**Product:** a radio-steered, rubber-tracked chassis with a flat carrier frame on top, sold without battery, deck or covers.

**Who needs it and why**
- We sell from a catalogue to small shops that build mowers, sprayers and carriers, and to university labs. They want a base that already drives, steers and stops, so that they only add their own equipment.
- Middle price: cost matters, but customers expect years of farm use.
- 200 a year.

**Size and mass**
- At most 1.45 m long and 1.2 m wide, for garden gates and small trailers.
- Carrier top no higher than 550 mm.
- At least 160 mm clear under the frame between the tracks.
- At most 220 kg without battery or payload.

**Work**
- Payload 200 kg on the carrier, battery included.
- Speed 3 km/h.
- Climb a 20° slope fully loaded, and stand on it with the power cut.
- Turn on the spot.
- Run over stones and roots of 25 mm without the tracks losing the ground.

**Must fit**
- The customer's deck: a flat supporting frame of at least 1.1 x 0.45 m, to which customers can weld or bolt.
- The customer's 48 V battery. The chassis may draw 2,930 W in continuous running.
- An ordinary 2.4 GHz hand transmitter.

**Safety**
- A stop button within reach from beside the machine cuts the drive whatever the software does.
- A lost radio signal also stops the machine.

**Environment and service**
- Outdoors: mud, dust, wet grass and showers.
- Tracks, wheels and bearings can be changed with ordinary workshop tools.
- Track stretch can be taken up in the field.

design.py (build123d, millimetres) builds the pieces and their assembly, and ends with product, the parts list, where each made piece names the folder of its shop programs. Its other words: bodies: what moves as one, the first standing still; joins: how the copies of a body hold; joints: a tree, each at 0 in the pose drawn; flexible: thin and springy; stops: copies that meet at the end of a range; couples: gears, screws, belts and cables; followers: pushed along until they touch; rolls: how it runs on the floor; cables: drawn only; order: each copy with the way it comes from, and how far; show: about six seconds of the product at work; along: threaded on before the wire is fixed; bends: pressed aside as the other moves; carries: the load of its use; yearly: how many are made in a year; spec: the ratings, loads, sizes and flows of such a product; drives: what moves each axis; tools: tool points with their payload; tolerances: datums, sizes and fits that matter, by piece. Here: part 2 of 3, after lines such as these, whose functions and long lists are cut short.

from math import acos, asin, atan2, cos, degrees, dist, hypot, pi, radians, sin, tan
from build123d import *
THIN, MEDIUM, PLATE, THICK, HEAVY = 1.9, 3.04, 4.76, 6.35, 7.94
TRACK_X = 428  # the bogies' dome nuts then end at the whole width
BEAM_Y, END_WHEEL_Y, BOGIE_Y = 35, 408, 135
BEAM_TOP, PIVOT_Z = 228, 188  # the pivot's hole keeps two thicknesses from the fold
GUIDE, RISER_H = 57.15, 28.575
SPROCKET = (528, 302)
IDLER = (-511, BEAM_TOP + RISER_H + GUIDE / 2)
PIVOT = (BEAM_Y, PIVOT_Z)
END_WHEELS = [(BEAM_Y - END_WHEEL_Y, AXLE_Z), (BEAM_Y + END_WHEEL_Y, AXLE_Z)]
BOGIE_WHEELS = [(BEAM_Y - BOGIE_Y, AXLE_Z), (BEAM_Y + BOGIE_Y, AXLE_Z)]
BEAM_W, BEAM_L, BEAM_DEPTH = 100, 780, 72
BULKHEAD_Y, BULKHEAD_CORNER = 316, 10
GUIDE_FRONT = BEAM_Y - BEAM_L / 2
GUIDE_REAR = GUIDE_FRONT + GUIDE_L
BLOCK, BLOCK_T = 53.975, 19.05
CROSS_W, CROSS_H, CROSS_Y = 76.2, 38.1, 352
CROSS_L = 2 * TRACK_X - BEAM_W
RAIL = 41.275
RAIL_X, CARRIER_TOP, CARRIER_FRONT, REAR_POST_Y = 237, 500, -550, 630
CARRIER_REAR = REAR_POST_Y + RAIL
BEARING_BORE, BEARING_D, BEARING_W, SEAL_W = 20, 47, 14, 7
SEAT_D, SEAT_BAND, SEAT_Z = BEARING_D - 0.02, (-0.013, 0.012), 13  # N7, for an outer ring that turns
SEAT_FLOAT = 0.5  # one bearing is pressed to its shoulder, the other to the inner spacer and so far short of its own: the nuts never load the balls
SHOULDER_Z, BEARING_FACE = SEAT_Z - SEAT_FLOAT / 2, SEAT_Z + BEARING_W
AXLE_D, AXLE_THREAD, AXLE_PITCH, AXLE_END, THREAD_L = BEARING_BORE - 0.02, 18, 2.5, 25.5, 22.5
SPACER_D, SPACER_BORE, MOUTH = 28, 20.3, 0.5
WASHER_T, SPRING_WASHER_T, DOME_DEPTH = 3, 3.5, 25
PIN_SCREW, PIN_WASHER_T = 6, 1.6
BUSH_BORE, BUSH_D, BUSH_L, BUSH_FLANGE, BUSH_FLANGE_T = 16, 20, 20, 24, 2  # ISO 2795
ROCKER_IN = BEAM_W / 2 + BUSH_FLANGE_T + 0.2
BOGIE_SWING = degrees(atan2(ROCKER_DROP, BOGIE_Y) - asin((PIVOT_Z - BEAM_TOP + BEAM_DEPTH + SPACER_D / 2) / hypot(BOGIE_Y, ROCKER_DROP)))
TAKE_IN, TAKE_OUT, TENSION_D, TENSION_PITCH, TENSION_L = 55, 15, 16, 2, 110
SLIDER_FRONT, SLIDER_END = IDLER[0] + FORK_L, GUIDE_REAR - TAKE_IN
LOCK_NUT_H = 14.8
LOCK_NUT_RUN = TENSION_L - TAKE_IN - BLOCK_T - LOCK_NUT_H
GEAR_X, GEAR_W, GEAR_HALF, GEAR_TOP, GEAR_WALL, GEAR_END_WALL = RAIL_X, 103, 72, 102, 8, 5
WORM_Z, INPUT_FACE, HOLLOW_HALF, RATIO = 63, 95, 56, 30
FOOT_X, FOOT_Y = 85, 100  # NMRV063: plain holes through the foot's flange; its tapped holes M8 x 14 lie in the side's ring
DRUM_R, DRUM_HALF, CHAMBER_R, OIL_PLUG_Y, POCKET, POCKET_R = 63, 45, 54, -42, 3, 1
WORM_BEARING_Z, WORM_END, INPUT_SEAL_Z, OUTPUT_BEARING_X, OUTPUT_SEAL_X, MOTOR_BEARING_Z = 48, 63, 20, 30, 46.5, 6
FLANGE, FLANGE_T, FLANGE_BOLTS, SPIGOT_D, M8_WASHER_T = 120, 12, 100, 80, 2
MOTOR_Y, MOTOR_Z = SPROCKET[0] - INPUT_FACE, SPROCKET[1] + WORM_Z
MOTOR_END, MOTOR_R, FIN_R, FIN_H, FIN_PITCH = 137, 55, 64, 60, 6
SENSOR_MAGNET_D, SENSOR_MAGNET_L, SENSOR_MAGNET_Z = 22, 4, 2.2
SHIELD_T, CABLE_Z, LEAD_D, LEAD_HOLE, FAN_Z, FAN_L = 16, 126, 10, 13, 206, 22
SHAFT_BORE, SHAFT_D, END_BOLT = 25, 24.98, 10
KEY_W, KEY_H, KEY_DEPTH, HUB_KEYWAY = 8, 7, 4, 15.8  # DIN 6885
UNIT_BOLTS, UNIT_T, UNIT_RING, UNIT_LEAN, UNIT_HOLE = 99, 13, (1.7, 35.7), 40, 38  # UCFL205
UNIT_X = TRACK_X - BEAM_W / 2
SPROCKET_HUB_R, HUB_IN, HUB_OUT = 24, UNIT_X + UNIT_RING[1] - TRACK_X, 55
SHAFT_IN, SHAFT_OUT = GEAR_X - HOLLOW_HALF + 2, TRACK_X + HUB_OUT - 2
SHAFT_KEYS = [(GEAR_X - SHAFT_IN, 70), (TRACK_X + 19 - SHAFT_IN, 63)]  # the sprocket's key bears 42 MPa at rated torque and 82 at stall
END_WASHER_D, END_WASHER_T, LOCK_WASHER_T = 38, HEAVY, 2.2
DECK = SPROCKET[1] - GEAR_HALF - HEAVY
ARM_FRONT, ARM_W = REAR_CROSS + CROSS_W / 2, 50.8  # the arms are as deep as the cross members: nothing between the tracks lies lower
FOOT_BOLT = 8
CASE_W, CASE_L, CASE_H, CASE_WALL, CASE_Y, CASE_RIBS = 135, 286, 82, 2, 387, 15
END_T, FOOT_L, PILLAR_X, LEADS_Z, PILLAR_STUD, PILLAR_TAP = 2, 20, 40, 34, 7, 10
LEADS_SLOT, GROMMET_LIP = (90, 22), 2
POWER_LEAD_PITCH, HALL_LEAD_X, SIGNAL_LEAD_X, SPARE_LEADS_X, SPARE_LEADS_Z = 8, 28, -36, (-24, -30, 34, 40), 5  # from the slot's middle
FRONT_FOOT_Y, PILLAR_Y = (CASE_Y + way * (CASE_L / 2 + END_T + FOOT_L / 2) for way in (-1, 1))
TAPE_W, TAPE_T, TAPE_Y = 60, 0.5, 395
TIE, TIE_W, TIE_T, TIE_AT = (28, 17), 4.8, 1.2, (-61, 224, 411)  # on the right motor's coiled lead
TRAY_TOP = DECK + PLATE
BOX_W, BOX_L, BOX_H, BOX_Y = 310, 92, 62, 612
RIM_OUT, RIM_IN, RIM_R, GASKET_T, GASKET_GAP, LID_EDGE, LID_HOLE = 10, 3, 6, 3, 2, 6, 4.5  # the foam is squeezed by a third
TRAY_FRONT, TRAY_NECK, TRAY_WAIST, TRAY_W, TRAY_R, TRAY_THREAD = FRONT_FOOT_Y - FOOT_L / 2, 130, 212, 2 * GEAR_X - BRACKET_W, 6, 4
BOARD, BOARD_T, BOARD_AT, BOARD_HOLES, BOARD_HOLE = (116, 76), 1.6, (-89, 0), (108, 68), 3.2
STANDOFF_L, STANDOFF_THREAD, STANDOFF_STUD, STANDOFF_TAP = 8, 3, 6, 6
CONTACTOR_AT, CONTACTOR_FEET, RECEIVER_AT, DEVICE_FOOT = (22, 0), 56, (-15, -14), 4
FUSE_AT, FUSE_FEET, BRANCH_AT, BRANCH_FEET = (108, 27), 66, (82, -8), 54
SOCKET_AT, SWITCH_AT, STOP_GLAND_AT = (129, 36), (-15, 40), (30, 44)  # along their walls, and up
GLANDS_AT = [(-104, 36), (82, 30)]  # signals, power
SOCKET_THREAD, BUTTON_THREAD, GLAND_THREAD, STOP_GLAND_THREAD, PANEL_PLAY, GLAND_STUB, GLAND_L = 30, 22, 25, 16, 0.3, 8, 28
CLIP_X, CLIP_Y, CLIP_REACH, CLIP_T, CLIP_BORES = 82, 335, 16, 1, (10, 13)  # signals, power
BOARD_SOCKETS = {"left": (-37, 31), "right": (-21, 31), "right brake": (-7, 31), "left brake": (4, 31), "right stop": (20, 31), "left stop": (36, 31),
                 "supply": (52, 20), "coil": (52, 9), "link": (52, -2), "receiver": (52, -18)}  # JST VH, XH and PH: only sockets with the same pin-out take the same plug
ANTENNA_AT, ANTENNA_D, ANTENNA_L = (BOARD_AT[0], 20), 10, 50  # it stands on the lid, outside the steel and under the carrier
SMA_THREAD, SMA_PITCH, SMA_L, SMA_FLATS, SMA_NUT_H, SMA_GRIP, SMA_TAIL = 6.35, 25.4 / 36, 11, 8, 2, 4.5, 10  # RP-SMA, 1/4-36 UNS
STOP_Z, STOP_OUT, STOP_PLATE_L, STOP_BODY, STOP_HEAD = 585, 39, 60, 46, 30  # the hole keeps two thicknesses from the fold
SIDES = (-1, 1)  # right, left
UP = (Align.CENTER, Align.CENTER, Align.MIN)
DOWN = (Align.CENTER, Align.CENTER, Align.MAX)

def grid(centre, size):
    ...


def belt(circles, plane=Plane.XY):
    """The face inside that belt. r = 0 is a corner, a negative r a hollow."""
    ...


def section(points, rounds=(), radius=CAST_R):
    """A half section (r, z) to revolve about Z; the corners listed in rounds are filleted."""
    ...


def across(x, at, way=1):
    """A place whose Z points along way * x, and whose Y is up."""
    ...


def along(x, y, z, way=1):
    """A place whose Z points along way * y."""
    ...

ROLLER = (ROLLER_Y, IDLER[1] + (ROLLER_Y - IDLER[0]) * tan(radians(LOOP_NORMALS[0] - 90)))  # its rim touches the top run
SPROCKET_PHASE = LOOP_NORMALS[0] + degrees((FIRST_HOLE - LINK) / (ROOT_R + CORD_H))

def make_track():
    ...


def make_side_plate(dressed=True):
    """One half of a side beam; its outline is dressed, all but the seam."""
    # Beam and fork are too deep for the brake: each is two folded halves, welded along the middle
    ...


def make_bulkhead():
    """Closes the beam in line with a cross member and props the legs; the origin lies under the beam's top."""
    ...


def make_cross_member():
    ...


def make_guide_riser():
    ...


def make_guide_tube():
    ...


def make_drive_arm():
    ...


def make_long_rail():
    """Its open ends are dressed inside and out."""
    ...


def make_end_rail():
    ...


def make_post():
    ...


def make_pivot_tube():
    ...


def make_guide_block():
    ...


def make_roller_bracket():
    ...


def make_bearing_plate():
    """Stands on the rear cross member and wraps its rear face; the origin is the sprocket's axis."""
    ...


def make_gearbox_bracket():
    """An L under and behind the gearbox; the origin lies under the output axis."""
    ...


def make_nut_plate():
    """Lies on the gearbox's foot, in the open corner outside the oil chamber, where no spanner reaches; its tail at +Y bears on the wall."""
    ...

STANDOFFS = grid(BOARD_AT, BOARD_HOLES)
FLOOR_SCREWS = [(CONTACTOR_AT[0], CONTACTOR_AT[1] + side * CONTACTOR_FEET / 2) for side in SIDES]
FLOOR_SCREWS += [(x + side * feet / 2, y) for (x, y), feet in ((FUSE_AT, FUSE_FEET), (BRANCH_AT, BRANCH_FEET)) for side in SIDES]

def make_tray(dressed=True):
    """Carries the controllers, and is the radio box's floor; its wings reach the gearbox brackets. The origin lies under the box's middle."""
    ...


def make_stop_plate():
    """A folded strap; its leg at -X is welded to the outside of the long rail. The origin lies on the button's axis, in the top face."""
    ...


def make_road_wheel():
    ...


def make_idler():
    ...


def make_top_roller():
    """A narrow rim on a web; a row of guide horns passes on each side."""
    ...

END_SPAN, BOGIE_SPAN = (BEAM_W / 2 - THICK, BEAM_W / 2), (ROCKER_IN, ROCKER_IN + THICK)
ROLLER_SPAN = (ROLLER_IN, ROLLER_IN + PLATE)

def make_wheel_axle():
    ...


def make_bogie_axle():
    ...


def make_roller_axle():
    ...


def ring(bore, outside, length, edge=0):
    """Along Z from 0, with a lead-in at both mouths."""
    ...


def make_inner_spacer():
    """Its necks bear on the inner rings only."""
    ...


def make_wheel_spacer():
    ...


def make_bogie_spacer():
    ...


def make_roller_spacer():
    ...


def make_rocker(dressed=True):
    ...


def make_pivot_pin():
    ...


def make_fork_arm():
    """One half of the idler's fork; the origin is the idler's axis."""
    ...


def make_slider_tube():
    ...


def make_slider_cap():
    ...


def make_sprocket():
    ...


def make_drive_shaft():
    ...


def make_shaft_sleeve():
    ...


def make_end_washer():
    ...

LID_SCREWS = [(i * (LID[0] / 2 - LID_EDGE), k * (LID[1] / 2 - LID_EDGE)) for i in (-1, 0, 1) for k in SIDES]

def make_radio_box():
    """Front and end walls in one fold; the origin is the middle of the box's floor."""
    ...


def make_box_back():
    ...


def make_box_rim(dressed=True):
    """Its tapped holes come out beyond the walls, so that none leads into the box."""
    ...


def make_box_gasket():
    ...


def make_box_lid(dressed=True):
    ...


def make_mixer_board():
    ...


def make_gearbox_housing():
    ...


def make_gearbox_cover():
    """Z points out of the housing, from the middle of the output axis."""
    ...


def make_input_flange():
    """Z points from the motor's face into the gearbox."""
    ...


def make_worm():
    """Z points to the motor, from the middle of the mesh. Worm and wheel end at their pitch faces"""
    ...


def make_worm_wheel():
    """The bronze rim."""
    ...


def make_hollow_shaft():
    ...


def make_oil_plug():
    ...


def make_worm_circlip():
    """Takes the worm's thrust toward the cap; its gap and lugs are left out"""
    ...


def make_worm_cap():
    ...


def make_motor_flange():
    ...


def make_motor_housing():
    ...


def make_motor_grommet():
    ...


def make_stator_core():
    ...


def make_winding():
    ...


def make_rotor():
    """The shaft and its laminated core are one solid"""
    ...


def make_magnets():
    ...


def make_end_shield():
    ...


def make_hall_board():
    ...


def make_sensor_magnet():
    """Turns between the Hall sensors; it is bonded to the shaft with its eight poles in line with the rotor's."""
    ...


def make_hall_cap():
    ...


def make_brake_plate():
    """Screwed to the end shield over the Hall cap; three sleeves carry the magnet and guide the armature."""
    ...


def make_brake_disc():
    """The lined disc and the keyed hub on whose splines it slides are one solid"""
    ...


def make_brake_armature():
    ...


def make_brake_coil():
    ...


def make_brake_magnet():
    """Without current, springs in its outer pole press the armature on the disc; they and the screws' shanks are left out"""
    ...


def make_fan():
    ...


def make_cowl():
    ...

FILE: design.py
# Bought: motor controller. The origin is the middle of its feet's plane

def case_outline(plane, grow=0):
    half, top = CASE_W / 2, CASE_H + TAPE_T
    with BuildSketch(plane) as outline:
        Polygon((-half, TAPE_T), (half, TAPE_T), (half, top - 8), (half - 8, top), (8 - half, top), (-half, top - 8), align=None)
        if grow:
            offset(amount=grow, kind=Kind.INTERSECTION)
    return outline.sketch


def make_controller_case():
    with BuildPart() as case:
        extrude(case_outline(Plane.XZ), amount=CASE_L / 2, both=True)
        extrude(case_outline(Plane.XZ, -2 * CASE_WALL), amount=CASE_L / 2, both=True, mode=Mode.SUBTRACT)
        with BuildSketch(Plane.XZ):
            with Locations((0, CASE_H + TAPE_T)), GridLocations(7.5, 0, CASE_RIBS, 1):
                Rectangle(4.5, 5)
            with Locations((0, 40)), GridLocations(CASE_W, 7.5, 2, 9):
                Rectangle(5, 4.5)
        extrude(amount=CASE_L / 2, both=True, mode=Mode.SUBTRACT)
    return case.part


def controller_end(leads):
    """Outside toward +Y, from the case's end."""
    with BuildPart() as end:
        extrude(case_outline(Plane.XZ, -1), amount=-END_T)
        Box(CASE_W - 10, END_T + FOOT_L, END_T, align=(Align.CENTER, Align.MIN, Align.MIN))
        with BuildSketch():
            with Locations((0, END_T + FOOT_L / 2)):
                SlotOverall(36, 6)
                with GridLocations(2 * PILLAR_X, 0, 2, 1):
                    SlotOverall(14, 4.5)
        extrude(amount=END_T, mode=Mode.SUBTRACT)
        with Locations(Plane.XZ * Pos(0, 41)), GridLocations(CASE_W - 14, 58, 2, 2):
            Cylinder(3, END_T + 2, align=DOWN)  # screw heads
        if leads:
            with BuildSketch(Plane.XZ):
                with Locations((0, LEADS_Z)):
                    SlotOverall(*LEADS_SLOT)
            extrude(amount=-END_T, mode=Mode.SUBTRACT)
    return end.part


def make_controller_grommet():
    """Shuts the front's slot and grips each lead; its flange lies inside, where a pull on the leads seats it."""
    slot = Plane.XZ.offset(CASE_L / 2) * Pos(0, LEADS_Z)
    with BuildPart() as grommet:
        with BuildSketch(slot):
            SlotOverall(*LEADS_SLOT)
        extrude(amount=END_T)
        with BuildSketch(slot):
            SlotOverall(*(size + 2 * GROMMET_LIP for size in LEADS_SLOT))
        extrude(amount=-GROMMET_LIP)
        with Locations(slot):
            with GridLocations(POWER_LEAD_PITCH, 0, SPLICES, 1):
                Hole(4 / 2)
            with Locations((SIGNAL_LEAD_X, 0)):
                Hole(4 / 2)
            with GridLocations(2 * HALL_LEAD_X, 0, 2, 1):
                Hole(3 / 2)
            with Locations([(x, SPARE_LEADS_Z) for x in SPARE_LEADS_X]):
                Hole(2 / 2)
    return grommet.part


def make_controller_board():
    inside = CASE_W / 2 - 2 * CASE_WALL
    with BuildPart() as board:
        with Locations((0, 0, 10)):
            Box(2 * inside, CASE_L - 10, BOARD_T, align=UP)
            with Locations((inside - 3, 0)):
                Box(6, CASE_L - 16, 30, align=UP)  # heat bar
            with Locations((inside - 8, 0)), GridLocations(0, 11, 1, 24):
                Box(4.5, 10, 22, align=UP)  # MOSFETs
            with Locations((28, 10)), GridLocations(0, 50, 1, 5):
                Cylinder(9, 34, align=UP)  # bus capacitors
            with Locations((-30, 20)):
                Box(12, 12, 3.2, align=UP)  # processor
            with Locations((0, 14 - CASE_L / 2)):
                Box(80, 10, 8, align=UP)  # solder posts of the leads
    return board.part


def make_tape():
    """One band round both controllers."""
    half, top = CASE_W / 2, 2 * CASE_H + TAPE_T
    with BuildPart() as tape:
        with BuildSketch(Plane.XZ):
            inside = Polygon((-half, TAPE_T), (half, TAPE_T), (half, top - 8), (half - 8, top), (8 - half, top), (-half, top - 8), align=None)
            offset(amount=TAPE_T, kind=Kind.INTERSECTION)
            add(inside, mode=Mode.SUBTRACT)
        extrude(amount=TAPE_W / 2, both=True)
    return tape.part


def hex_pillar(d, flats, length, stud, tap):
    with BuildPart() as pillar:
        with BuildSketch():
            RegularPolygon(flats / 2, 6, major_radius=False)
        extrude(amount=length)
        Cylinder(d / 2, stud, align=DOWN)
        with Locations((0, 0, length)):
            Hole(d / 2, tap)
    return pillar.part


# Bought: electrical parts

SPLICES, SPLICE_PITCH, SPLICE_D, SPLICE_L, SPLICE_Z = 5, 17, 12, 36, 11.5  # a row for each controller's power leads


def make_splice():
    """A crimp sleeve under adhesive-lined heat-shrink tube, along Y."""
    with BuildPart() as splice:
        with Locations(Plane.XZ):
            Cylinder(SPLICE_D / 2, SPLICE_L)
    return splice.part


def make_plug():
    with BuildPart() as plug:
        Box(16, 22, 10)
        with Locations((0, 2, 5)):
            Box(5, 12, 4)  # latch
    return plug.part


def make_contactor():
    with BuildPart() as contactor:
        with BuildSketch():
            SlotCenterToCenter(CONTACTOR_FEET, 12, rotation=90)
            with GridLocations(0, CONTACTOR_FEET, 1, 2):
                Circle(2.25, mode=Mode.SUBTRACT)
        extrude(amount=DEVICE_FOOT)
        Cylinder(20, 40, align=UP)
        with GridLocations(0, 20, 1, 2):
            Cylinder(3, 50, align=UP)  # main studs
    return contactor.part


# On each fuse block: its studs, the input first, and the blade fuse with its tab
FUSE_STUDS, FUSE_TAP = [(15, 4), (-15, 4)], (-12, -8)
BRANCH_STUDS, BRANCH_TAP, STUD_H = [(0, 12), (-8, -10), (8, -10)], (-13, 12), 22


def fuse_block(size, feet, studs, tap):
    with BuildPart() as block:
        Box(feet + 10, 14, DEVICE_FOOT, align=UP)
        Box(*size, 14, align=UP)
        with Locations(studs):
            Cylinder(2.5, STUD_H, align=UP)
        with Locations(tap):
            Box(11, 4, STUD_H, align=UP)
        with GridLocations(feet, 0, 2, 1):
            Hole(2.25)
    return block.part


def make_fuse_holder():
    return fuse_block((52, 26), FUSE_FEET, FUSE_STUDS, FUSE_TAP)


def make_branch_fuses():
    return fuse_block((42, 36), BRANCH_FEET, BRANCH_STUDS, BRANCH_TAP)


def make_receiver():
    with BuildPart() as receiver:
        Box(24, 40, 14, align=UP)
        fillet(receiver.edges().filter_by(Axis.Z), 2)
    return receiver.part


def make_antenna_socket():
    """The panel's inner face is z = 0; the O-ring in its flange is left out"""
    with BuildPart() as socket:
        add(hexagon(SMA_FLATS + 3, SMA_NUT_H).moved(Pos(0, 0, -SMA_NUT_H)))
        Cylinder(SMA_THREAD / 2, SMA_L, align=UP)
        Cylinder(2, SMA_TAIL, align=DOWN)  # the lead's ferrule
    return socket.part


def make_antenna():
    """A rubber stub; z = 0 is the floor of its coupling, which seats on the socket."""
    r, tip = ANTENNA_D / 2, ANTENNA_L - SMA_GRIP
    with BuildPart() as antenna:
        revolve(section([(0, 0), (SMA_THREAD / 2, 0), (SMA_THREAD / 2, -SMA_GRIP), (r, -SMA_GRIP), (r, 8), (r - 1, tip), (0, tip)], [(r - 1, tip)]), Axis.Z)
    return antenna.part


def make_stop_button():
    """The panel's face is z = 0."""
    r = BUTTON_THREAD / 2
    with BuildPart() as button:
        revolve(section([(0, -STOP_BODY), (9.5, -STOP_BODY), (9.5, -16), (r, -16), (r, 0), (15, 0), (15, 10), (9, 10), (9, 17), (20, 17), (20, 24), (14, 29), (0, STOP_HEAD)]), Axis.Z)
    return button.part


def make_main_switch():
    """The panel's face is z = 0; the O-ring under its bezel is left out"""
    r = BUTTON_THREAD / 2
    with BuildPart() as switch:
        revolve(section([(0, -26), (9, -26), (9, -14), (r, -14), (r, 0), (12.5, 0), (12.5, 1), (11, 2.5), (8.5, 2.5), (8.5, 2), (0, 2)]), Axis.Z)
    return switch.part


def make_battery_socket():
    """The panel's face is z = 0; the gasket under its flange is left out"""
    r = SOCKET_THREAD / 2
    with BuildPart() as socket:
        revolve(section([(0, -20), (r, -20), (r, 0), (19, 0), (19, 4), (16, 4), (16, 18), (13, 18), (13, 2), (0, 2)]), Axis.Z)
        with Locations((0, 0, -30)), GridLocations(14, 0, 2, 1):
            Cylinder(3, 45, align=UP)  # poles
    return socket.part


def cable_gland(d, flats, length, bore):
    """The panel's face is z = 0. Its sealing washer and its rubber insert, with a hole for each lead, are left out"""
    with BuildPart() as gland:
        add(hexagon(flats, 5))
        Cylinder(d / 2, GLAND_STUB, align=DOWN)
        Cylinder(d / 2, length, align=UP)
        add(hexagon(flats, length / 2).moved(Pos(0, 0, 8)))  # cap nut
        Hole(bore / 2)
    return gland.part


def cable_clip(bore):
    """A P-clip for cables along Y; its foot lies toward +X."""
    r = bore / 2 + CLIP_T
    with BuildPart() as clip:
        with BuildSketch(Plane.XZ):
            Rectangle(CLIP_REACH + 6, 2 * CLIP_T, align=(Align.MIN, Align.MIN))
            with Locations((0, r)):
                Circle(r)
                Circle(bore / 2, mode=Mode.SUBTRACT)
        extrude(amount=6, both=True)
        with Locations((CLIP_REACH, 0)):
            Hole(2.25)
    return clip.part


def make_cable_tie():
    """Closed round two strands that lie one on the other, along Y."""
    with BuildPart() as tie:
        with BuildSketch(Plane.XZ):
            SlotOverall(TIE[0] + 2 * TIE_T, TIE[1] + 2 * TIE_T, rotation=90)
            with Locations((-TIE[1] / 2, 0)):
                Rectangle(5, 6, align=(Align.MAX, Align.CENTER))  # head
            SlotOverall(*TIE, rotation=90, mode=Mode.SUBTRACT)
        extrude(amount=TIE_W / 2, both=True)
    return tie.part


# Bought: standard parts

def bearing_rings(bore, outside, width):
    race = bore + 0.32 * (outside - bore)
    return ring(bore, race, width), ring(race + 0.6, outside, width)


def lip_seal(shaft, outside, grip=1, width=SEAL_W):
    """DIN 3760; the lip has its free size, grip under the shaft's radius, and faces -Z."""
    r, rim = shaft / 2, outside / 2
    with BuildPart() as seal:
        revolve(section([(rim, 0), (rim, width), (r + 1, width), (r - grip, 1.5), (r + 1, 0.5), (r + 3, 0.5), (r + 3, width - 2), (rim - 2, width - 2), (rim - 2, 0)]), Axis.Z)
    return seal.part


def make_bearing_housing():
    """UCFL205, on its mounting face."""
    boss, ear = (0, 0, 34), UNIT_BOLTS / 2
    with BuildPart() as housing:
        extrude(belt([(-ear, 0, 15.5), boss, (ear, 0, 15.5), boss]), amount=UNIT_T)
        Cylinder(32, 27, align=UP)
        Hole(17.2)
        with GridLocations(UNIT_BOLTS, 0, 2, 1):
            Hole(16 / 2)
    return housing.part


def make_bush():
    """The flange stands on z = 0."""
    with BuildPart() as bush:
        Cylinder(BUSH_FLANGE / 2, BUSH_FLANGE_T, align=UP)
        Cylinder(BUSH_D / 2 + 0.02, BUSH_L - BUSH_FLANGE_T, align=DOWN)
        Hole(BUSH_BORE / 2)
    return bush.part


def key(length):
    with BuildPart() as bar:
        with BuildSketch(Plane.YZ.offset(SHAFT_BORE / 2 - KEY_DEPTH)):
            SlotOverall(length, KEY_W, rotation=90)
        extrude(amount=KEY_H)
    return bar.part


def hexagon(flats, height):
    corner, edge = flats / 2 / cos(radians(30)), 0.062 * flats
    with BuildPart() as head:
        with BuildSketch():
            RegularPolygon(flats / 2, 6, major_radius=False)
        extrude(amount=height)
        revolve(section([(0, 0), (flats / 2 - 0.01, 0), (corner + 0.01, edge), (corner + 0.01, height - edge), (flats / 2 - 0.01, height), (0, height)]), Axis.Z, mode=Mode.INTERSECT)
    return head.part


def hex_bolt(d, length, flats, head):
    with BuildPart() as bolt:
        add(hexagon(flats, head))
        Cylinder(d / 2, length, align=DOWN)
    return bolt.part


def nut(d, flats, height, insert=0):
    with BuildPart() as part:
        add(hexagon(flats, height))
        if insert:
            Cylinder(0.46 * flats, height + insert, align=UP)
        Hole(d / 2)
    return part.part


def make_dome_nut():
    """DIN 1587 M18."""
    with BuildPart() as part:
        add(hexagon(27, 15))
        Cylinder(13, 32, align=UP)
        fillet(part.edges().sort_by(Axis.Z)[-1], 12.5)
        Cylinder(AXLE_THREAD / 2, DOME_DEPTH, align=UP, mode=Mode.SUBTRACT)
    return part.part


def round_screw(d, length, head_d, head_h, crown, socket):
    with BuildPart() as screw:
        Cylinder(head_d / 2, head_h, align=UP)
        fillet(screw.edges().sort_by(Axis.Z)[-1], crown)
        Cylinder(d / 2, length, align=DOWN)
        with BuildSketch(Plane.XY.offset(head_h)):
            RegularPolygon(socket / 2, 6, major_radius=False)
        extrude(amount=-0.55 * head_h, mode=Mode.SUBTRACT)
    return screw.part


# Places, right side first

def on_axles(axes, span=0):
    return [across(side * TRACK_X + span, at) for side in SIDES for at in axes]


def both_ends(axes, span):
    """On each axle, at -x and at +x, facing away from the track's middle."""
    return [across(side * TRACK_X + way * span, at, way) for side in SIDES for at in axes for way in SIDES]


def on_shaft(side, x):
    return across(side * x, SPROCKET, side) * Rot(0, 0, 90 + side * (SPROCKET_PHASE - 90))


def shaft_ends(lift):
    """On each drive shaft: outside the gearbox's hollow shaft, and outside the sprocket's hub."""
    return [across(side * (x + way * lift), SPROCKET, side * way) for side in SIDES for x, way in ((GEAR_X - HOLLOW_HALF, -1), (TRACK_X + HUB_OUT, 1))]


def on_unit(side, x):
    return across(side * x, SPROCKET, side) * Rot(0, 0, side * UNIT_LEAN)


def on_gearbox(side):
    return Pos(side * GEAR_X, *SPROCKET)


def on_motor(side, z=0):
    """The lead faces the middle of the chassis."""
    return along(side * GEAR_X, MOTOR_Y - z, MOTOR_Z, -1) * Rot(0, 0, 90 - 90 * side)


def in_box(x, y, z=0):
    return (x, BOX_Y + y, TRAY_TOP + z)


def on_front(at, inside=False):
    """On the box's front wall, Z away from it; likewise on its back and its ends."""
    return along(*in_box(at[0], inside * THIN - BOX_L / 2, at[1]), SIDES[inside])


def on_back(at, inside=False):
    return along(*in_box(at[0], BOX_L / 2 - inside * THIN, at[1]), -SIDES[inside])


def on_end(at, inside=False, side=1):
    return across(side * (BOX_W / 2 - inside * THIN), in_box(0, *at)[1:], -side * SIDES[inside])


def on_board(socket, x=0, y=0, z=4):
    u, v = BOARD_SOCKETS[socket]
    return in_box(BOARD_AT[0] + u + x, BOARD_AT[1] + v + y, STANDOFF_L + BOARD_T + z)


FEET = [at for side in SIDES for at in grid((side * GEAR_X, SPROCKET[0]), (FOOT_X, FOOT_Y))]
FLANGE_HOLES = grid((0, 0), (FLANGE_BOLTS, FLANGE_BOLTS))
SHORT_AXLES = END_WHEELS + [IDLER]
AXLE_SETS = [(SHORT_AXLES, END_SPAN), (BOGIE_WHEELS, BOGIE_SPAN), ([ROLLER], ROLLER_SPAN)]
ALL_AXLES = SHORT_AXLES + BOGIE_WHEELS + [ROLLER]


def outside_plates(lift):
    return [place for side in SIDES for axes, span in AXLE_SETS for at in axes for place in (across(side * TRACK_X + way * (span[1] + lift), at, way) for way in SIDES)]


CONTROLLERS = [Pos(0, CASE_Y, TRAY_TOP + k * CASE_H) for k in (0, 1)]  # the lower drives the left track
SPLICE_ROWS = [Pos(40, 125, 318) * Rot(0, 0, -38), Pos(-28, 77, 200)]  # right, left
HALL_PLUGS = [Pos(130, 150, 300) * Rot(0, 0, 45), Pos(-75, 135, 220)]
BRAKE_PLUGS = [Pos(135, 105, 290) * Rot(0, 0, 45), Pos(-98, 190, 215)]
CLIPS = [Pos(side * CLIP_X, CLIP_Y, TRAY_TOP) * Rot(0, 0, 90 - 90 * side) for side in SIDES]
STOPS = [Pos(side * (RAIL_X + RAIL / 2 + STOP_OUT), REAR_POST_Y + RAIL / 2, STOP_Z) * Rot(0, 0, 90 - 90 * side) for side in SIDES]
RIM_TOP = BOX_H + PLATE
ANTENNA = Pos(in_box(*ANTENNA_AT, RIM_TOP + GASKET_GAP))
ON_TOP = TRAY_TOP + 2 * CASE_H + TAPE_T + 5
SPARE_PLUGS = [Pos(-127, 167, 200) * Rot(0, 0, -90), Pos(-117, 117, 196), Pos(85, 345, ON_TOP) * Rot(0, 0, 90), Pos(40, 300, ON_TOP), Pos(5, 510, ON_TOP) * Rot(0, 0, 180), Pos(35, 505, ON_TOP) * Rot(0, 0, 180)]

if __name__ == "__main__":
    track, side_plate, cross_member, pivot_tube = make_track(), make_side_plate(), make_cross_member(), make_pivot_tube()
    bulkhead = make_bulkhead()
    roller_bracket, guide_riser, guide_tube, guide_block = make_roller_bracket(), make_guide_riser(), make_guide_tube(), make_guide_block()
    bearing_plate, drive_arm, gearbox_bracket = make_bearing_plate(), make_drive_arm(), make_gearbox_bracket()
    long_rail, end_rail, post = make_long_rail(), make_end_rail(), make_post()
    road_wheel, idler, top_roller, wheel_seal = make_road_wheel(), make_idler(), make_top_roller(), lip_seal(SPACER_D, BEARING_D, 0.3)
    wheel_axle, bogie_axle, roller_axle = make_wheel_axle(), make_bogie_axle(), make_roller_axle()
    inner_spacer, wheel_spacer, bogie_spacer, roller_spacer = make_inner_spacer(), make_wheel_spacer(), make_bogie_spacer(), make_roller_spacer()
    rocker, pivot_pin, bush = make_rocker(), make_pivot_pin(), make_bush()
    fork_arm, slider_tube, slider_cap = make_fork_arm(), make_slider_tube(), make_slider_cap()
    sprocket, drive_shaft, shaft_sleeve, end_washer = make_sprocket(), make_drive_shaft(), make_shaft_sleeve(), make_end_washer()
    gearbox_housing, gearbox_cover, input_flange, oil_plug, worm_cap = make_gearbox_housing(), make_gearbox_cover(), make_input_flange(), make_oil_plug(), make_worm_cap()
    worm, worm_wheel, hollow_shaft = make_worm(), make_worm_wheel(), make_hollow_shaft()
    motor_flange, motor_housing, motor_grommet, end_shield, cowl, fan = make_motor_flange(), make_motor_housing(), make_motor_grommet(), make_end_shield(), make_cowl(), make_fan()
    stator_core, winding, rotor, magnets, hall_board, hall_cap = make_stator_core(), make_winding(), make_rotor(), make_magnets(), make_hall_board(), make_hall_cap()
    brake_plate, brake_disc, brake_armature, brake_magnet, brake_coil = make_brake_plate(), make_brake_disc(), make_brake_armature(), make_brake_magnet(), make_brake_coil()
    controller_case, controller_front, controller_back, controller_board = make_controller_case(), controller_end(True), controller_end(False), make_controller_board()
    splice, plug, gland = make_splice(), make_plug(), cable_gland(GLAND_THREAD, 29, GLAND_L, 16)
    pillar, standoff = hex_pillar(TRAY_THREAD, 8, CASE_H - END_T, PILLAR_STUD, PILLAR_TAP), hex_pillar(STANDOFF_THREAD, 5.5, STANDOFF_L, STANDOFF_STUD, STANDOFF_TAP)
    bearing_housing, bearing_insert = make_bearing_housing(), ring(SHAFT_BORE, 33.8, UNIT_RING[1] - UNIT_RING[0])
    inner_6204, outer_6204 = bearing_rings(BEARING_BORE, BEARING_D, BEARING_W)
    inner_6202, outer_6202 = bearing_rings(15, 35, 11)
    inner_6205, outer_6205 = bearing_rings(25, 52, 15)
    inner_6006, outer_6006 = bearing_rings(30, 55, 13)
    inner_6009, outer_6009 = bearing_rings(45, 75, 16)
    output_seal, input_seal = lip_seal(45, 65), lip_seal(30, 47)
    worm_circlip, sensor_magnet, controller_grommet = make_worm_circlip(), make_sensor_magnet(), make_controller_grommet()
    dome_nut, axle_washer, spring_washer = make_dome_nut(), ring(19, 34, WASHER_T), ring(18.2, 29.4, SPRING_WASHER_T)
    long_key, short_key = (key(length) for _, length in SHAFT_KEYS)
    tension_bolt, lock_nut = hex_bolt(TENSION_D, TENSION_L, 24, 10), nut(TENSION_D, 24, LOCK_NUT_H)
    end_bolt, unit_bolt, unit_nut = hex_bolt(END_BOLT, 30, 16, 6.4), hex_bolt(14, 45, 21, 8.8), nut(14, 21, 12.8, 4.2)
    foot_bolt, nut_plate = hex_bolt(FOOT_BOLT, 30, 13, 5.3), make_nut_plate()
    motor_screw, pin_screw, pin_washer = round_screw(8, 25, 13, 8, 0.8, 6), round_screw(PIN_SCREW, 12, 10.5, 3.3, 2.8, 4), ring(6.4, 18, PIN_WASHER_T)
    short_screw, floor_screw, board_screw = round_screw(4, 6, 7, 4, 0.4, 3), round_screw(4, 10, 7, 4, 0.4, 3), round_screw(3, 6, 5.5, 3, 0.3, 2.5)
    gland_nut, button_nut = nut(GLAND_THREAD, 30, 5), nut(BUTTON_THREAD, 27, 5)
    stop_plate, stop_button, stop_gland, stop_gland_nut = make_stop_plate(), make_stop_button(), cable_gland(STOP_GLAND_THREAD, 19, 22, 6), nut(STOP_GLAND_THREAD, 22, 5)
    lock_washer, m8_washer = ring(10.2, 18.1, LOCK_WASHER_T), ring(8.1, 12.7, M8_WASHER_T)

    assembly = Compound(children=[
        *[Pos(side * TRACK_X, 0, 0) * track for side in SIDES],  # Track
        *[Pos(side * TRACK_X, BEAM_Y, BEAM_TOP) * Rot(0, 0, turn) * side_plate for side in SIDES for turn in (180, 0)],  # Side plate

        *[Pos(side * TRACK_X, BEAM_Y + way * BULKHEAD_Y + THICK / 2, BEAM_TOP - THICK) * Rot(90, 0, 0) * bulkhead for side in SIDES for way in SIDES],  # Bulkhead
        *[across(-CROSS_L / 2, (BEAM_Y + way * CROSS_Y, DECK - CROSS_H / 2)) * cross_member for way in SIDES],  # Cross member
        *[place * pivot_tube for place in on_axles([PIVOT], -BEAM_W / 2)],  # Pivot tube
        *[place * roller_bracket for place in both_ends([ROLLER], ROLLER_SPAN[0])],  # Roller bracket
        *[along(side * TRACK_X, GUIDE_FRONT, BEAM_TOP + RISER_H / 2) * guide_riser for side in SIDES],  # Guide riser
        *[along(side * TRACK_X, GUIDE_FRONT, IDLER[1]) * guide_tube for side in SIDES],  # Guide tube
        *[along(side * TRACK_X, GUIDE_REAR, IDLER[1]) * guide_block for side in SIDES],  # Guide block
        *[across(side * (UNIT_X - HEAVY / 2) - HEAVY / 2, SPROCKET) * bearing_plate for side in SIDES],  # Bearing plate
        *[along(side * GEAR_X, ARM_FRONT, DECK - CROSS_H / 2) * drive_arm for side in SIDES],  # Drive arm
        *[Pos(side * GEAR_X, SPROCKET[0], DECK) * gearbox_bracket for side in SIDES],  # Gearbox bracket
        Pos(0, BOX_Y, DECK) * make_tray(),  # Tray-1
        *[Pos(side * RAIL_X, y, DECK) * Rot(0, 0, 180) * post for y in (BEAM_Y - CROSS_Y, REAR_POST_Y + RAIL / 2) for side in SIDES],  # Post
        *[along(side * RAIL_X, CARRIER_FRONT, CARRIER_TOP - RAIL / 2) * long_rail for side in SIDES],  # Long rail
        *[across(RAIL / 2 - RAIL_X, (y, CARRIER_TOP - RAIL / 2)) * end_rail for y in (CARRIER_FRONT + RAIL / 2, CARRIER_REAR - RAIL / 2)],  # End rail
        *[place * stop_plate for place in STOPS],  # Stop plate

        *[place * road_wheel for place in on_axles(END_WHEELS, -SEAT_FLOAT / 2)],  # End wheel
        *[place * road_wheel for place in on_axles(BOGIE_WHEELS, -SEAT_FLOAT / 2)],  # Bogie wheel
        *[place * idler for place in on_axles([IDLER], -SEAT_FLOAT / 2)],  # Idler
        *[place * top_roller for place in on_axles([ROLLER], -SEAT_FLOAT / 2)],  # Top roller
        *[place * inner_6204 for place in both_ends(ALL_AXLES, SEAT_Z)],  # Wheel bearing inner
        *[place * outer_6204 for place in both_ends(ALL_AXLES, SEAT_Z)],  # Wheel bearing outer
        *[place * wheel_seal for place in both_ends(ALL_AXLES, BEARING_FACE)],  # Wheel seal
        *[place * inner_spacer for place in on_axles(ALL_AXLES, -SEAT_Z)],  # Inner spacer
        *[place * wheel_spacer for place in both_ends(SHORT_AXLES, BEARING_FACE)],  # Wheel spacer
        *[place * bogie_spacer for place in both_ends(BOGIE_WHEELS, BEARING_FACE)],  # Bogie spacer
        *[place * roller_spacer for place in both_ends([ROLLER], BEARING_FACE)],  # Roller spacer
        *[place * wheel_axle for place in on_axles(SHORT_AXLES)],  # Wheel axle
        *[place * bogie_axle for place in on_axles(BOGIE_WHEELS)],  # Bogie axle
        *[place * roller_axle for place in on_axles([ROLLER])],  # Roller axle
        *[place * axle_washer for place in outside_plates(0)],  # Axle washer
        *[place * spring_washer for place in outside_plates(WASHER_T)],  # Spring washer
        *[place * dome_nut for place in outside_plates(WASHER_T + SPRING_WASHER_T)],  # Dome nut

        *[place * bush for place in both_ends([PIVOT], BEAM_W / 2)],  # Pivot bush
        *[place * pivot_pin for place in on_axles([PIVOT])],  # Pivot pin
        *[place * rocker for place in both_ends([PIVOT], ROCKER_IN)],  # Rocker
        *[place * pin_washer for place in both_ends([PIVOT], BOGIE_SPAN[1])],  # Pin washer
        *[place * pin_screw for place in both_ends([PIVOT], BOGIE_SPAN[1] + PIN_WASHER_T)],  # Pin screw

        *[Pos(side * TRACK_X, *IDLER) * Rot(0, turn, 0) * fork_arm for side in SIDES for turn in (180, 0)],  # Fork arm
        *[along(side * TRACK_X, SLIDER_FRONT, IDLER[1]) * slider_tube for side in SIDES],  # Slider tube
        *[along(side * TRACK_X, SLIDER_END - HEAVY, IDLER[1]) * slider_cap for side in SIDES],  # Slider cap
        *[along(side * TRACK_X, SLIDER_END + TENSION_L, IDLER[1]) * tension_bolt for side in SIDES],  # Tension bolt
        *[along(side * TRACK_X, GUIDE_REAR + BLOCK_T, IDLER[1]) * lock_nut for side in SIDES],  # Lock nut

        *[on_shaft(side, TRACK_X) * sprocket for side in SIDES],  # Sprocket
        *[on_shaft(side, SHAFT_IN) * drive_shaft for side in SIDES],  # Drive shaft
        *[on_shaft(side, SHAFT_IN + SHAFT_KEYS[0][0]) * long_key for side in SIDES],  # Gearbox key
        *[on_shaft(side, SHAFT_IN + SHAFT_KEYS[1][0]) * short_key for side in SIDES],  # Sprocket key
        *[on_shaft(side, GEAR_X + HOLLOW_HALF) * shaft_sleeve for side in SIDES],  # Shaft sleeve
        *[place * end_washer for place in shaft_ends(0)],  # End washer
        *[place * lock_washer for place in shaft_ends(END_WASHER_T)],  # Lock washer
        *[place * end_bolt for place in shaft_ends(END_WASHER_T + LOCK_WASHER_T)],  # End bolt
        *[on_unit(side, UNIT_X) * bearing_housing for side in SIDES],  # Flange bearing housing
        *[on_unit(side, UNIT_X + UNIT_RING[0]) * bearing_insert for side in SIDES],  # Flange bearing insert
        *[on_unit(side, UNIT_X + UNIT_T) * Pos(way * UNIT_BOLTS / 2, 0) * unit_bolt for side in SIDES for way in SIDES],  # Flange bearing bolt
        *[on_unit(side, UNIT_X - HEAVY) * Pos(way * UNIT_BOLTS / 2, 0) * Rot(180, 0, 0) * unit_nut for side in SIDES for way in SIDES],  # Flange bearing nut

        *[on_gearbox(side) * gearbox_housing for side in SIDES],  # Gearbox housing
        *[across(side * GEAR_X, SPROCKET, -1) * gearbox_cover for side in SIDES],  # Gearbox cover
        *[along(side * GEAR_X, MOTOR_Y, MOTOR_Z) * input_flange for side in SIDES],  # Input flange
        *[on_gearbox(side) * Pos(0, OIL_PLUG_Y, GEAR_TOP - POCKET) * oil_plug for side in SIDES],  # Oil plug
        *[along(side * GEAR_X, SPROCKET[0] + WORM_END, MOTOR_Z) * worm_cap for side in SIDES],  # Worm cap
        *[along(side * GEAR_X, SPROCKET[0] + WORM_END, MOTOR_Z) * worm_circlip for side in SIDES],  # Worm circlip
        *[on_motor(side, -INPUT_FACE) * worm for side in SIDES],  # Worm
        *[on_motor(side, -INPUT_FACE - WORM_END) * inner_6205 for side in SIDES],  # Worm end bearing inner
        *[on_motor(side, -INPUT_FACE - WORM_END) * outer_6205 for side in SIDES],  # Worm end bearing outer
        *[on_motor(side, WORM_BEARING_Z - INPUT_FACE) * inner_6006 for side in SIDES],  # Worm input bearing inner
        *[on_motor(side, WORM_BEARING_Z - INPUT_FACE) * outer_6006 for side in SIDES],  # Worm input bearing outer
        *[on_motor(side, -INPUT_SEAL_Z) * input_seal for side in SIDES],  # Input seal
        *[on_shaft(side, GEAR_X) * worm_wheel for side in SIDES],  # Worm wheel
        *[on_shaft(side, GEAR_X) * hollow_shaft for side in SIDES],  # Hollow shaft
        *[across(side * GEAR_X + way * OUTPUT_BEARING_X, SPROCKET, way) * inner_6009 for side in SIDES for way in SIDES],  # Output bearing inner
        *[across(side * GEAR_X + way * OUTPUT_BEARING_X, SPROCKET, way) * outer_6009 for side in SIDES for way in SIDES],  # Output bearing outer
        *[across(side * GEAR_X + way * OUTPUT_SEAL_X, SPROCKET, way) * output_seal for side in SIDES for way in SIDES],  # Output seal
        *[Pos(*at, DECK - M8_WASHER_T) * m8_washer for at in FEET],  # Gearbox washer
        *[Pos(*at, DECK - M8_WASHER_T) * Rot(180, 0, 0) * foot_bolt for at in FEET],  # Gearbox bolt
        *[Pos(*at, DECK + HEAVY + GEAR_WALL) * Rot(0, 0, 180 * (at[1] < SPROCKET[0])) * nut_plate for at in FEET],  # Nut plate

        *[on_motor(side) * motor_flange for side in SIDES],  # Motor flange
        *[on_motor(side) * motor_housing for side in SIDES],  # Motor housing
        *[on_motor(side) * motor_grommet for side in SIDES],  # Motor grommet
        *[on_motor(side) * stator_core for side in SIDES],  # Motor stator
        *[on_motor(side) * winding for side in SIDES],  # Motor winding
        *[on_motor(side) * rotor for side in SIDES],  # Motor rotor
        *[on_motor(side) * magnets for side in SIDES],  # Rotor magnets
        *[on_motor(side, MOTOR_BEARING_Z) * inner_6204 for side in SIDES],  # Motor drive bearing inner
        *[on_motor(side, MOTOR_BEARING_Z) * outer_6204 for side in SIDES],  # Motor drive bearing outer
        *[on_motor(side, MOTOR_END) * inner_6202 for side in SIDES],  # Motor end bearing inner
        *[on_motor(side, MOTOR_END) * outer_6202 for side in SIDES],  # Motor end bearing outer
        *[on_motor(side, MOTOR_END) * end_shield for side in SIDES],  # Motor end shield
        *[on_motor(side, MOTOR_END + SHIELD_T) * hall_board for side in SIDES],  # Hall board
        *[on_motor(side, MOTOR_END + SHIELD_T + SENSOR_MAGNET_Z) * sensor_magnet for side in SIDES],  # Sensor magnet
        *[on_motor(side, MOTOR_END + SHIELD_T) * hall_cap for side in SIDES],  # Hall cap
        *[on_motor(side) * brake_plate for side in SIDES],  # Brake plate
        *[on_motor(side) * brake_disc for side in SIDES],  # Brake disc
        *[on_motor(side) * brake_armature for side in SIDES],  # Brake armature
        *[on_motor(side) * brake_magnet for side in SIDES],  # Brake magnet
        *[on_motor(side) * brake_coil for side in SIDES],  # Brake coil
        *[on_motor(side, FAN_Z) * fan for side in SIDES],  # Motor fan
        *[on_motor(side, MOTOR_END) * cowl for side in SIDES],  # Fan cowl
        *[on_motor(side, FLANGE_T) * Pos(*at) * m8_washer for side in SIDES for at in FLANGE_HOLES],  # Motor washer
        *[on_motor(side, FLANGE_T + M8_WASHER_T) * Pos(*at) * motor_screw for side in SIDES for at in FLANGE_HOLES],  # Motor screw

        *[place * controller_case for place in CONTROLLERS],  # Controller case
        *[place * controller_board for place in CONTROLLERS],  # Controller board
        *[place * Rot(0, 0, 180) * Pos(0, CASE_L / 2) * controller_front for place in CONTROLLERS],  # Controller front
        *[place * Pos(0, CASE_L / 2) * controller_back for place in CONTROLLERS],  # Controller back
        *[place * controller_grommet for place in CONTROLLERS],  # Controller grommet
        Pos(0, TAPE_Y, TRAY_TOP) * make_tape(),  # Tape-1
        *[Pos(side * PILLAR_X, PILLAR_Y, TRAY_TOP + END_T) * pillar for side in SIDES],  # Pillar
        *[Pos(side * PILLAR_X, y, TRAY_TOP + z + END_T) * short_screw for y, z in ((FRONT_FOOT_Y, 0), (PILLAR_Y, CASE_H)) for side in SIDES],  # Controller screw
        *[place * Pos((k - SPLICES // 2) * SPLICE_PITCH, 0, SPLICE_Z) * splice for place in SPLICE_ROWS for k in range(SPLICES)],  # Splice
        *[place * plug for place in HALL_PLUGS],  # Hall plug
        *[place * plug for place in BRAKE_PLUGS],  # Brake plug
        *[place * plug for place in SPARE_PLUGS],  # Spare plug
        Pos(TIE_AT) * Rot(0, 0, -60) * make_cable_tie(),  # Cable tie-1
        CLIPS[0] * cable_clip(CLIP_BORES[0]),  # Signal clip-1
        CLIPS[1] * cable_clip(CLIP_BORES[1]),  # Power clip-1
        *[place * Pos(CLIP_REACH, 0, 2 * CLIP_T) * short_screw for place in CLIPS],  # Clip screw

        Pos(in_box(0, 0)) * make_radio_box(),  # Radio box-1
        Pos(in_box(0, BOX_L / 2)) * Rot(90, 0, 0) * make_box_back(),  # Box back-1
        Pos(in_box(0, 0, BOX_H)) * make_box_rim(),  # Box rim-1
        Pos(in_box(0, 0, RIM_TOP)) * make_box_gasket(),  # Box gasket-1
        Pos(in_box(0, 0, RIM_TOP + GASKET_GAP)) * make_box_lid(),  # Box lid-1
        *[Pos(in_box(*at, RIM_TOP + GASKET_GAP + MEDIUM)) * floor_screw for at in LID_SCREWS],  # Box screw
        *[Pos(in_box(*at)) * standoff for at in STANDOFFS],  # Standoff
        Pos(in_box(*BOARD_AT, STANDOFF_L)) * make_mixer_board(),  # Mixer board-1
        *[Pos(in_box(*at, STANDOFF_L + BOARD_T)) * board_screw for at in STANDOFFS],  # Board screw
        *[Pos(in_box(*at, DEVICE_FOOT)) * floor_screw for at in FLOOR_SCREWS],  # Floor screw
        Pos(in_box(*CONTACTOR_AT)) * make_contactor(),  # Contactor-1
        Pos(in_box(*FUSE_AT)) * make_fuse_holder(),  # Main fuse-1
        Pos(in_box(*BRANCH_AT)) * make_branch_fuses(),  # Branch fuses-1
        Pos(in_box(*RECEIVER_AT)) * make_receiver(),  # Receiver-1
        ANTENNA * make_antenna_socket(),  # Antenna socket-1
        ANTENNA * Pos(0, 0, MEDIUM) * nut(SMA_THREAD, SMA_FLATS, SMA_NUT_H),  # Antenna nut-1
        ANTENNA * Pos(0, 0, SMA_L) * make_antenna(),  # Antenna-1
        *[place * stop_button for place in STOPS],  # Stop button
        *[place * Pos(0, 0, -THICK) * Rot(180, 0, 0) * button_nut for place in STOPS],  # Stop button nut
        on_back(SWITCH_AT) * make_main_switch(),  # Main switch-1
        on_back(SWITCH_AT, inside=True) * button_nut,  # Switch nut-1
        on_front(SOCKET_AT) * make_battery_socket(),  # Battery socket-1
        on_front(SOCKET_AT, inside=True) * nut(SOCKET_THREAD, 36, 5),  # Socket nut-1
        *[on_front(at) * gland for at in GLANDS_AT],  # Gland
        *[on_front(at, inside=True) * gland_nut for at in GLANDS_AT],  # Gland nut
        *[on_end(STOP_GLAND_AT, side=side) * stop_gland for side in SIDES],  # Stop gland
        *[on_end(STOP_GLAND_AT, inside=True, side=side) * stop_gland_nut for side in SIDES],  # Stop gland nut
    ])


# The product

SIDE_NAMES = ("right", "left")
X, Y, Z = [1, 0, 0], [0, 1, 0], [0, 0, 1]
BLACK, BARE, ZINC, ALLOY = "#141517 paint", "#7b7e83 steel", "zinc steel", "aluminium"
GEARBOX = "worm gearbox NMRV063 30:1, bore 25, input 19"
MOTOR = "brushless motor 48 V 1200 W 3000 rpm with Hall sensors and a spring-applied brake of 4 N m"
CONTROLLER = "brushless motor controller 48 V 1500 W, 60 A peak"


def made(folder, material, finish):
    return {"folder": folder, "material": material, "finish": finish}


def bought(name, material, finish, grams, threads=()):
    return {"bought": name, "material": material, "finish": finish, "grams": grams, **({"threads": list(threads)} if threads else {})}


def thread(male, d, pitch, start, end, at=(0, 0)):
    return {"male": male, "d": d, "pitch": pitch, "from": [*at, start], "to": [*at, end]}


def axle_threads(span):
    end = span[1] + AXLE_END
    return {"threads": [thread(True, AXLE_THREAD, AXLE_PITCH, way * end, way * (end - THREAD_L)) for way in SIDES]}


def of(piece, s, count=1):
    """The copies of a piece on side s."""
    return [f"{piece}-{s * count + k + 1}" for k in range(count)]


def every(piece, count=2):
    return of(piece, 0, count)


def one(piece, s):
    return f"{piece}-{s + 1}"


def times(way, k):
    return [k * v for v in way]


def axle_set(s, a):
    """The copies on axle a of ALL_AXLES; pairs are (-x, +x)."""
    pair = lambda piece: of(piece, s, 12)[2 * a:2 * a + 2]
    spacers = of("Wheel spacer", s, 6) + of("Bogie spacer", s, 4) + of("Roller spacer", s, 2)
    return dict(
        name=f"{SIDE_NAMES[s]} " + ("front wheel", "rear wheel", "idler", "front bogie wheel", "rear bogie wheel", "top roller")[a],
        wheel=(of("End wheel", s, 2) + of("Idler", s) + of("Bogie wheel", s, 2) + of("Top roller", s))[a],
        axle=(of("Wheel axle", s, 3) + of("Bogie axle", s, 2) + of("Roller axle", s))[a],
        on={2: f"{SIDE_NAMES[s]} slider", 3: f"{SIDE_NAMES[s]} bogie", 4: f"{SIDE_NAMES[s]} bogie"}.get(a, "frame"),
        at=[SIDES[s] * TRACK_X, *ALL_AXLES[a]], inner=pair("Wheel bearing inner"), outer=pair("Wheel bearing outer"), seals=pair("Wheel seal"), middle=of("Inner spacer", s, 6)[a],
        spacers=spacers[2 * a:2 * a + 2], washers=pair("Axle washer"), springs=pair("Spring washer"), nuts=pair("Dome nut"))


def fixed_on_axles(body):
    return [copy for w in WHEELS if w["on"] == body for copy in (w["axle"], w["middle"], *w["inner"], *w["spacers"], *w["washers"], *w["springs"], *w["nuts"])]


WHEELS = [axle_set(s, a) for s in (0, 1) for a in range(len(ALL_AXLES))]
MOTOR_TURNS = ("Motor rotor", "Rotor magnets", "Sensor magnet", "Brake disc", "Motor fan", "Motor drive bearing inner", "Motor end bearing inner")
MOTOR_STANDS = ("Motor flange", "Motor housing", "Motor grommet", "Motor stator", "Motor winding", "Motor drive bearing outer", "Motor end bearing outer", "Motor end shield", "Hall board", "Hall cap", "Fan cowl",
                "Brake plate", "Brake armature", "Brake magnet", "Brake coil")
WORM_TURNS = ("Worm", "Worm end bearing inner", "Worm input bearing inner")
GEARBOX_STANDS = ("Gearbox housing", "Gearbox cover", "Input flange", "Oil plug", "Worm cap", "Worm circlip", "Worm end bearing outer", "Worm input bearing outer", "Input seal")
SHAFT_TURNS = ("Sprocket", "Drive shaft", "Gearbox key", "Sprocket key", "Shaft sleeve", "Flange bearing insert", "Worm wheel", "Hollow shaft")

bodies, joints, stops, couples, followers, drives, joins, bends = {"frame": ["Cross member-2"]}, [], [], [], [], [], [], []
for s, (side, name) in enumerate(zip(SIDES, SIDE_NAMES)):
    x, plates, arms = side * TRACK_X, of("Side plate", s, 2), of("Fork arm", s, 2)
    bodies[f"{name} sprocket"] = [one(p, s) for p in SHAFT_TURNS] + [c for p in ("End washer", "Lock washer", "End bolt", "Output bearing inner") for c in of(p, s, 2)]
    bodies[f"{name} rotor"] = [one(p, s) for p in MOTOR_TURNS + WORM_TURNS]
    bodies[f"{name} bogie"] = of("Rocker", s, 2) + of("Pivot pin", s) + of("Pin washer", s, 2) + of("Pin screw", s, 2) + fixed_on_axles(f"{name} bogie")
    bodies[f"{name} slider"] = of("Slider tube", s) + of("Slider cap", s) + arms + fixed_on_axles(f"{name} slider")
    bodies[f"{name} tension bolt"], bodies[f"{name} lock nut"] = of("Tension bolt", s), of("Lock nut", s)
    guide = [x, GUIDE_REAR, IDLER[1]]
    turn = 360 / TENSION_PITCH
    joints += [
        {"name": f"{name} sprocket", "type": "hinge", "on": "frame", "moves": f"{name} sprocket", "at": [x, *SPROCKET], "axis": X},
        {"name": f"{name} rotor", "type": "hinge", "on": "frame", "moves": f"{name} rotor", "at": [side * GEAR_X, MOTOR_Y, MOTOR_Z], "axis": Y},
        {"name": f"{name} bogie", "type": "hinge", "on": "frame", "moves": f"{name} bogie", "at": [x, *PIVOT], "axis": X, "range": [-BOGIE_SWING, BOGIE_SWING], "holds_by": "load"},
        # The bolt's range is the slider's: beyond it the bolt unscrews with no stop, and the forward part takes up the track's stretch
        {"name": f"{name} tension bolt", "type": "screw", "on": "frame", "moves": f"{name} tension bolt", "at": guide, "axis": times(Y, -1), "pitch": TENSION_PITCH,
         "range": [-TAKE_IN * turn, TAKE_OUT * turn], "after": {f"{name} lock nut": TAKE_OUT * turn}, "holds_by": [one("Lock nut", s), one("Guide block", s)]},
        {"name": f"{name} lock nut", "type": "screw", "on": f"{name} tension bolt", "moves": f"{name} lock nut", "at": guide, "axis": Y, "pitch": TENSION_PITCH, "range": [0, LOCK_NUT_RUN * turn]},
        {"name": f"{name} slider", "type": "slide", "on": "frame", "moves": f"{name} slider", "at": [x, GUIDE_FRONT, IDLER[1]], "axis": times(Y, -1), "range": [-TAKE_IN, TAKE_OUT], "comes_out": True},
    ]
    stops += [{"joint": f"{name} bogie", "at": way * BOGIE_SWING, "between": [of("Bogie spacer", s, 4)[1 + way], plates[0]]} for way in SIDES]
    stops += [{"joint": f"{name} slider", "at": -TAKE_IN, "between": [one("Slider cap", s), one("Guide block", s)]}]
    stops += [{"joint": f"{name} lock nut", "at": LOCK_NUT_RUN * turn, "between": [one("Lock nut", s), one("Tension bolt", s)]}]
    couples += [
        {"follows": f"{name} rotor", "drive": f"{name} sprocket", "ratio": RATIO, "between": [one("Worm", s), one("Worm wheel", s)], "unit": True},
    ]
    followers += [{"joint": f"{name} slider", "between": [one("Slider cap", s), one("Tension bolt", s)], "pushed": True}]  # the bolt pushes it out, and the track's pull brings it back
    bends += [[one("Track", s), wheel] for wheel in of("Bogie wheel", s, 2) + of("Idler", s)]
    # 3.8 N m x 30 x 0.76 at the sprocket, twice that at 60 A; 100 rpm is 3 km/h
    # The worm runs backward, so the brake holds: 4 N m x 30 = 120 N m at the sprocket, against 79 for 400 kg on 30 degrees
    drives += [{"joint": f"{name} sprocket", "by": [one("Motor stator", s), one("Motor rotor", s)], "rated": 87, "peak": 170, "speed": 600, "brake": True}]
    for w in WHEELS[6 * s:6 * s + 6]:
        bodies[w["name"]] = [w["wheel"], *w["outer"], *w["seals"]]
        joints += [{"name": w["name"], "type": "hinge", "on": w["on"], "moves": w["name"], "at": w["at"], "axis": X}]
        couples += [{"follows": w["name"], "drive": f"{name} sprocket", "between": [w["wheel"], one("Sprocket", s)], "belt": one("Track", s)}]
        joins += [[copy, w["wheel"], "press"] for copy in w["outer"] + w["seals"]]
    front_post, rear_post = of("Post", 0, 4)[s::2]
    # MIG fillet welds
    joins += [[a, b, "weld"] for a, b in (
        plates, *zip(plates, of("Roller bracket", s, 2)), *((plate, other) for plate in plates for other in of("Bulkhead", s, 2) + of("Pivot tube", s) + of("Guide riser", s)),
        *((plates[1 - s], other) for other in every("Cross member") + of("Bearing plate", s)),
        (one("Guide riser", s), one("Guide tube", s)), (one("Guide tube", s), one("Guide block", s)),
        *(("Cross member-2", one(p, s)) for p in ("Bearing plate", "Drive arm", "Gearbox bracket")), *((one("Gearbox bracket", s), other) for other in (one("Drive arm", s), "Tray-1")),
        (front_post, "Cross member-1"), (rear_post, one("Drive arm", s)), (rear_post, one("Gearbox bracket", s)),
        *((one("Long rail", s), other) for other in (front_post, rear_post, *every("End rail"), one("Stop plate", s))),
        arms, *((one("Slider tube", s), other) for other in arms + of("Slider cap", s)))]
    joins += [[bush_copy, one("Pivot tube", s), "press"] for bush_copy in of("Pivot bush", s, 2)]
joins += [[a, b, "weld"] for a, b in (
    ("Tray-1", "Cross member-2"), ("Radio box-1", "Box back-1"), *((wall, other) for wall in ("Radio box-1", "Box back-1") for other in ("Tray-1", "Box rim-1")))]
joins += [["Tape-1", "Controller case-1", "glue"], ["Tape-1", "Controller case-2", "glue"], ["Box gasket-1", "Box rim-1", "glue"]]
joins += [["Receiver-1", "Tray-1", "glue"]]  # a pad of double-sided foam tape
# Screws and pillars of M6 and under go in with medium threadlocker, which also seals the holes in the box's floor


def put(copies, way, travel):
    return {"put": copies, "from": way, "travel": travel}


def fit_axles(wheels, way):
    """Wheels between their plates, then axles, washers and nuts."""
    steps = [put(["@" + w["name"] for w in wheels], way, 170), put([w["axle"] for w in wheels], X, 170)]
    return steps + [put([w[part][e] for w in wheels], times(X, SIDES[e]), 40) for part in ("washers", "springs", "nuts") for e in (0, 1)]


def wheel_group(w):
    return {"group": w["name"], "steps": [
        {"put": [w["wheel"]]}, put([w["inner"][0], w["outer"][0]], times(X, -1), 30), put([w["middle"]], X, 70), put([w["inner"][1], w["outer"][1]], X, 30),
        *(put([w[part][e]], times(X, SIDES[e]), 30) for part in ("seals", "spacers") for e in (0, 1))]}


DOWNWARD, FORWARD = times(Z, -1), times(Y, -1)
order = [
    {"put": ["Cross member-2"]}, *(put([f"Side plate-{k}"], times(X, side), 50) for k, side in ((2, -1), (1, -1), (3, 1), (4, 1))),
    put(every("Bulkhead", 4), DOWNWARD, 80), put(["Cross member-1"], Z, 80),
    put(every("Pivot tube"), X, 110), put(every("Roller bracket", 4), Z, 30), put(every("Guide riser"), Z, 30), put(every("Guide tube"), Z, 30), put(every("Guide block"), Z, 70),
    put(every("Bearing plate"), Z, 60), put(every("Drive arm"), Y, 30), put(every("Gearbox bracket"), Z, 30),
    {"group": "box walls", "steps": [{"put": ["Radio box-1"]}, put(["Box back-1"], Y, 20), put(["Box rim-1"], Z, 20)]},
    {"group": "tray", "steps": [{"put": ["Tray-1"]}, put(["@box walls"], Z, 20)]}, put(["@tray"], Z, 100),
    put(every("Post", 4), Z, 100), put(every("Long rail"), Z, 30), put(every("End rail"), Z, 60),
    *(put([one("Stop plate", s)], times(X, side), 30) for s, side in enumerate(SIDES)),
    *(wheel_group(w) for w in WHEELS), *fit_axles(WHEELS[0::6] + WHEELS[1::6], DOWNWARD), *fit_axles(WHEELS[5::6], Z),
    *(put(every("Pivot bush", 4)[e::2], times(X, SIDES[e]), 30) for e in (0, 1)), put(every("Pivot pin"), X, 130),
    *(put(every(piece, 4)[e::2], times(X, SIDES[e]), 20) for piece in ("Rocker", "Pin washer", "Pin screw") for e in (0, 1)),
    *fit_axles(WHEELS[3::6] + WHEELS[4::6], DOWNWARD)]
